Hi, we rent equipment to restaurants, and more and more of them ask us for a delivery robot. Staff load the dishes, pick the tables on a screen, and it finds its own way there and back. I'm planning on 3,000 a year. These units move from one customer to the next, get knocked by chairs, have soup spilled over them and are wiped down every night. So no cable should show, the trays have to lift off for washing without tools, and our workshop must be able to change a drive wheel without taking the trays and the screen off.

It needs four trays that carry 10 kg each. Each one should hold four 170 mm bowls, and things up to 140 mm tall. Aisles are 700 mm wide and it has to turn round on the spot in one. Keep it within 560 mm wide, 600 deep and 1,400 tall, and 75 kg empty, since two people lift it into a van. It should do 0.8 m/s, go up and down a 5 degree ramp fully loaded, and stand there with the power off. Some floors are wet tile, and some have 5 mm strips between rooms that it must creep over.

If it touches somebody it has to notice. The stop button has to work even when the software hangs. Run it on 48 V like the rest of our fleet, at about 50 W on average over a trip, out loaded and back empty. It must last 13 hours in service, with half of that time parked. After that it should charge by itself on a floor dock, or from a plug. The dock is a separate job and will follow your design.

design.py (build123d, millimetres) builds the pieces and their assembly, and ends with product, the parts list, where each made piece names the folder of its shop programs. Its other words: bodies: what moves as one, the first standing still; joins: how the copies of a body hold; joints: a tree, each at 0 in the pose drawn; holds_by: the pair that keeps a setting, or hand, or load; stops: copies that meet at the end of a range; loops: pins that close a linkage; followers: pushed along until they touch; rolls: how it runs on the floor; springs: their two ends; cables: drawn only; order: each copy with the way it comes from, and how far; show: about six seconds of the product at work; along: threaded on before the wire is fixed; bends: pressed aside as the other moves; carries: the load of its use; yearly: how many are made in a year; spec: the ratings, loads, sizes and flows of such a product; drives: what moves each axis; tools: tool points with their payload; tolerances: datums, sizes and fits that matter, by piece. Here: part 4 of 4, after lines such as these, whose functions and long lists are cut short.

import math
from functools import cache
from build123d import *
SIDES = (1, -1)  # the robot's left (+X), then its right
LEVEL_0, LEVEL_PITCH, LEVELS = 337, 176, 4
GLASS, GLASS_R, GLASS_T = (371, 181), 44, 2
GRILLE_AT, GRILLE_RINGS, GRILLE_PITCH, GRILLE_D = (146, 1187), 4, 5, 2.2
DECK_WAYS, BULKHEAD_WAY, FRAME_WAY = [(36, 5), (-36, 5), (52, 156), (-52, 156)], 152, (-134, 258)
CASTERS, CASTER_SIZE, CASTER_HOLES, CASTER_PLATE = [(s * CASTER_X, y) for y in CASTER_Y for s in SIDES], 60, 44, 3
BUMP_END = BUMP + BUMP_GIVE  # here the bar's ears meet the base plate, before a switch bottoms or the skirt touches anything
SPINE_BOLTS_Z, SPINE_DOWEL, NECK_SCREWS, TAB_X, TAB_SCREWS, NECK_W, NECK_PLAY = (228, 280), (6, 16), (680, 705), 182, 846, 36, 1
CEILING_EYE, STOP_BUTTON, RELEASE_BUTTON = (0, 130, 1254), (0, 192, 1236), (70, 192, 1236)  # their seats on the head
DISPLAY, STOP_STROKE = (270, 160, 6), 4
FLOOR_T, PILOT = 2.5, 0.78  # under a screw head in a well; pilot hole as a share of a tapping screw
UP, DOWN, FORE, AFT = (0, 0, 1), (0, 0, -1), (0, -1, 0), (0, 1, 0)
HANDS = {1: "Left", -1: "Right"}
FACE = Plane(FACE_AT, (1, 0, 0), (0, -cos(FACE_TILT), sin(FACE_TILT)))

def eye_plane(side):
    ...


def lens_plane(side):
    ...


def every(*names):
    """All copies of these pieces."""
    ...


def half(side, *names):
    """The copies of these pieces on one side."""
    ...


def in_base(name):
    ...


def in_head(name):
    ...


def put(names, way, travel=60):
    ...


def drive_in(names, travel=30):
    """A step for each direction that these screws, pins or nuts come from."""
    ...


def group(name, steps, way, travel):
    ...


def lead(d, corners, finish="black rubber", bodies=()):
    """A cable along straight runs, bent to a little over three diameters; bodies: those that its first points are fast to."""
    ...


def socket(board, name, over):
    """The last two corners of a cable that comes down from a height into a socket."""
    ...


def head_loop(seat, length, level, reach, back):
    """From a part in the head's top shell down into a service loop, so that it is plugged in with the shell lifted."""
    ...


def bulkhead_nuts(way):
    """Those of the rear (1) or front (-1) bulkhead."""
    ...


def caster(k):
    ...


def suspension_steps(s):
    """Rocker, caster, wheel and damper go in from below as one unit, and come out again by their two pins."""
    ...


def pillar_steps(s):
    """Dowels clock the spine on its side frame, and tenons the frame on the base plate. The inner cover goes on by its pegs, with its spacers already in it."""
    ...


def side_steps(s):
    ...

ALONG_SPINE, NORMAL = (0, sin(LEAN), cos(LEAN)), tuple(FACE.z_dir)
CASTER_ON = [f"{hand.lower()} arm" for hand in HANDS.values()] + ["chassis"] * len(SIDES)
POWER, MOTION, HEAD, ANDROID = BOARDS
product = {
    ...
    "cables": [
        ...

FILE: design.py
        lead(3, [*head_loop(RELEASE_BUTTON, 30, 1182, -36, -32), *socket(HEAD, "release", 1182)], "grey rubber"),
        lead(3, [*head_loop(CEILING_EYE, 32, 1188, 110, 22), *socket(ANDROID, "camera", 1188)]),
        lead(3, [*(FACE.from_local_coords((-49, 15, -GLASS_T - DISPLAY[2] - z)) for z in (6, 38)), *socket(ANDROID, "display", 1148)], "grey rubber"),
        lead(1.2, [*(FACE.from_local_coords((170, 18, -GLASS_T - FLOOR_T - z)) for z in (1, 12)), *(FACE.from_local_coords((110, 18, -z)) for z in (18, 42)), *socket(ANDROID, "antenna", 1165)]),
        *(lead(2.5, [(s * TAB_X, GRILLE_AT[0], GRILLE_AT[1] - 11), (s * 155, GRILLE_AT[0], GRILLE_AT[1] - 11), *socket(HEAD, f"{hand.lower()} speaker", GRILLE_AT[1] - 11)]) for s, hand in HANDS.items())],
    "order": [
        {"put": every("Base plate")}, put(every("Bump stop", "Clevis dowel"), DOWN, 15), put(every("Plate grommet"), UP, 15),
        put(every("Caster riser"), DOWN, 30), *(put(caster(k), DOWN, 30) for k, body in enumerate(CASTER_ON) if body == "chassis"), *drive_in(every("Riser screw"), 27),
        put(every("Clevis")[::2], DOWN, 30), *drive_in(every("Clevis screw"), 70),
        *group("Battery", [{"put": every("Battery cradle")}, put(["Battery pad-1"], UP), put(every("Battery"), UP), put(["Battery pad-2"], UP, 20)], DOWN, 100), *drive_in(every("Cradle screw")),
        *group("Lidar", [{"put": every("Lidar stand")}, put(every("Lidar"), UP, 20), *drive_in(every("Lidar screw"))], UP, 40), *drive_in(every("Stand screw")),
        *group("Contacts", [{"put": every("Contact block")}, *drive_in(every("Charging contact") + every("Contact nut")[:2]), put(every("Ring terminal"), UP, 20), *drive_in(every("Contact nut")[2:]),
                            put(every("Contact hanger"), UP, 30), *drive_in(every("Block screw"))], DOWN, 40), *drive_in(every("Hanger screw")),
        *(step for s, bulkhead in zip(SIDES, every("Bulkhead")) for step in group(f"{bulkhead} with nuts", [{"put": [bulkhead]}, *drive_in(bulkhead_nuts(s), 10)], UP, 110)),
        *drive_in(every("Bulkhead screw")), *drive_in(every("Grommet")[len(DECK_WAYS):] + [half(s, "Cable holder")[0] for s in SIDES], 15),
        *group("Deck", [{"put": every("Deck")}, put(in_base("Standoff"), DOWN, 15), put(every("Grommet")[:len(DECK_WAYS)], UP, 15), put(every("Clevis")[1::2], DOWN, 20),
                        *drive_in(every("Damper clevis screw")), *drive_in(every("Clevis nut"), 60)], UP, 80), *drive_in(every("Deck screw")),
        *suspension_steps(1), *suspension_steps(-1),
        *(step for s in SIDES for step in group(f"{HANDS[s]} camera", [{"put": half(s, "Camera bracket")}, put(half(s, "Depth camera"), eye_plane(s).z_dir, 20), *drive_in(half(s, "Camera screw"))], UP, 40)), *drive_in(every("Camera foot screw")),
        *pillar_steps(1), *pillar_steps(-1),
        *group("Bumper", [{"put": every("Bumper guide")}, *drive_in(every("Guide liner"), 15), *drive_in(every("Liner screw"), 15), put(every("Bumper buffer"), FORE, 15), put(every("Bumper switch", "Switch plunger"), FORE, 40),
                          *drive_in(every("Switch nut"), 35), *drive_in(every("Guide bolt"), 120), put(every("Bumper spring"), FORE, 40), put(every("Bumper bar"), FORE, 20), *drive_in(every("Guide nut"), 15),
                          put(every("Skirt"), FORE, 160), *drive_in(every("Skirt screw"), 20)], FORE, 200),
        *drive_in(every("Guide screw"), 50),
        *group("Nose", [{"put": every("Nose cover")}, *(put(half(s, "Camera pane"), -eye_plane(s).z_dir, 10) for s in SIDES), put(every("Seam seal"), AFT, 25)], FORE, 260),
        *drive_in(every("Nose screw")), *drive_in(every("Front lens")[:1], 10), put(every("Front lens")[1:], lens_plane(-1).z_dir, 10),
        put(every("Head bottom shell"), UP, 130),
        *group("Face", [{"put": every("Head frame")}, put(in_head("Standoff"), DOWN, 15), *drive_in(every("Speaker"), 20), *drive_in(every("Speaker screw")),
                        *group("Screen", [{"put": every("Face glass")}, put(every("Display"), -FACE.z_dir, 20), put(every("Bezel"), -FACE.z_dir, 40), put(every("Antenna"), -FACE.z_dir, 30)], NORMAL, 40),
                        *drive_in(every("Bezel screw"))], UP, 200),
        *drive_in(every("Floor screw", "Tab screw")), put(every(HEAD, ANDROID), UP, 150), *drive_in(in_head("Board screw"), 150),
        *group("Head top", [{"put": every("Head top shell")}, put(every("Ceiling camera", "Release switch"), UP), put(every("Stop button", "Stop knob"), UP), *drive_in(every("Panel nut"), 50)], FACE.y_dir, 140), *drive_in(every("Shell screw"), 125),
        *side_steps(1), *side_steps(-1), put(every(POWER, MOTION), UP, 30), *drive_in(in_base("Board screw"), 45),
        put(every("Navigation computer", "Converter", "Brake resistor"), AFT, 150), *drive_in(every("Computer screw", "Converter screw", "Resistor screw"), 140),
        *group("Rear", [{"put": every("Rear cover")}, *drive_in(every("Power switch", "Charge socket", "Socket cap", "Dock receiver", "Socket nut")), *drive_in(every("Switch boot"), 15)], AFT, 340), *drive_in(every("Rear screw"), 50),
        *(step for k in range(LEVELS) for step in (put([f"Tray carrier-{k + 1}"], FORE, 520), *drive_in(every("Tray screw")[4 * k:4 * k + 4]),
                                                   {"put": [f"Tray-{k + 1}"], "path": [[0, 0, 25], [0, -520, 0]]}, put([f"Tray pad-{k + 1}"], UP, 30)))],
    "show": [{"move": {"roll": 700}, "seconds": 2.2}, {"light": True, "seconds": 0.6},
             {"move": {"bumper": BUMP_END}, "seconds": 0.3}, {"move": {"bumper": 0, **{f"caster swivel {k + 1}": 180 for k in range(len(CASTERS))}}, "seconds": 0.6}, {"move": {"roll": 0}, "seconds": 2.2}],
    "spec": {"size": [500, 527, 1266], "grams": 64000, "volts": 48, "watts": 50, "run_hours": 13}}  # 50 W while it drives; 13 h in service, half of it parked
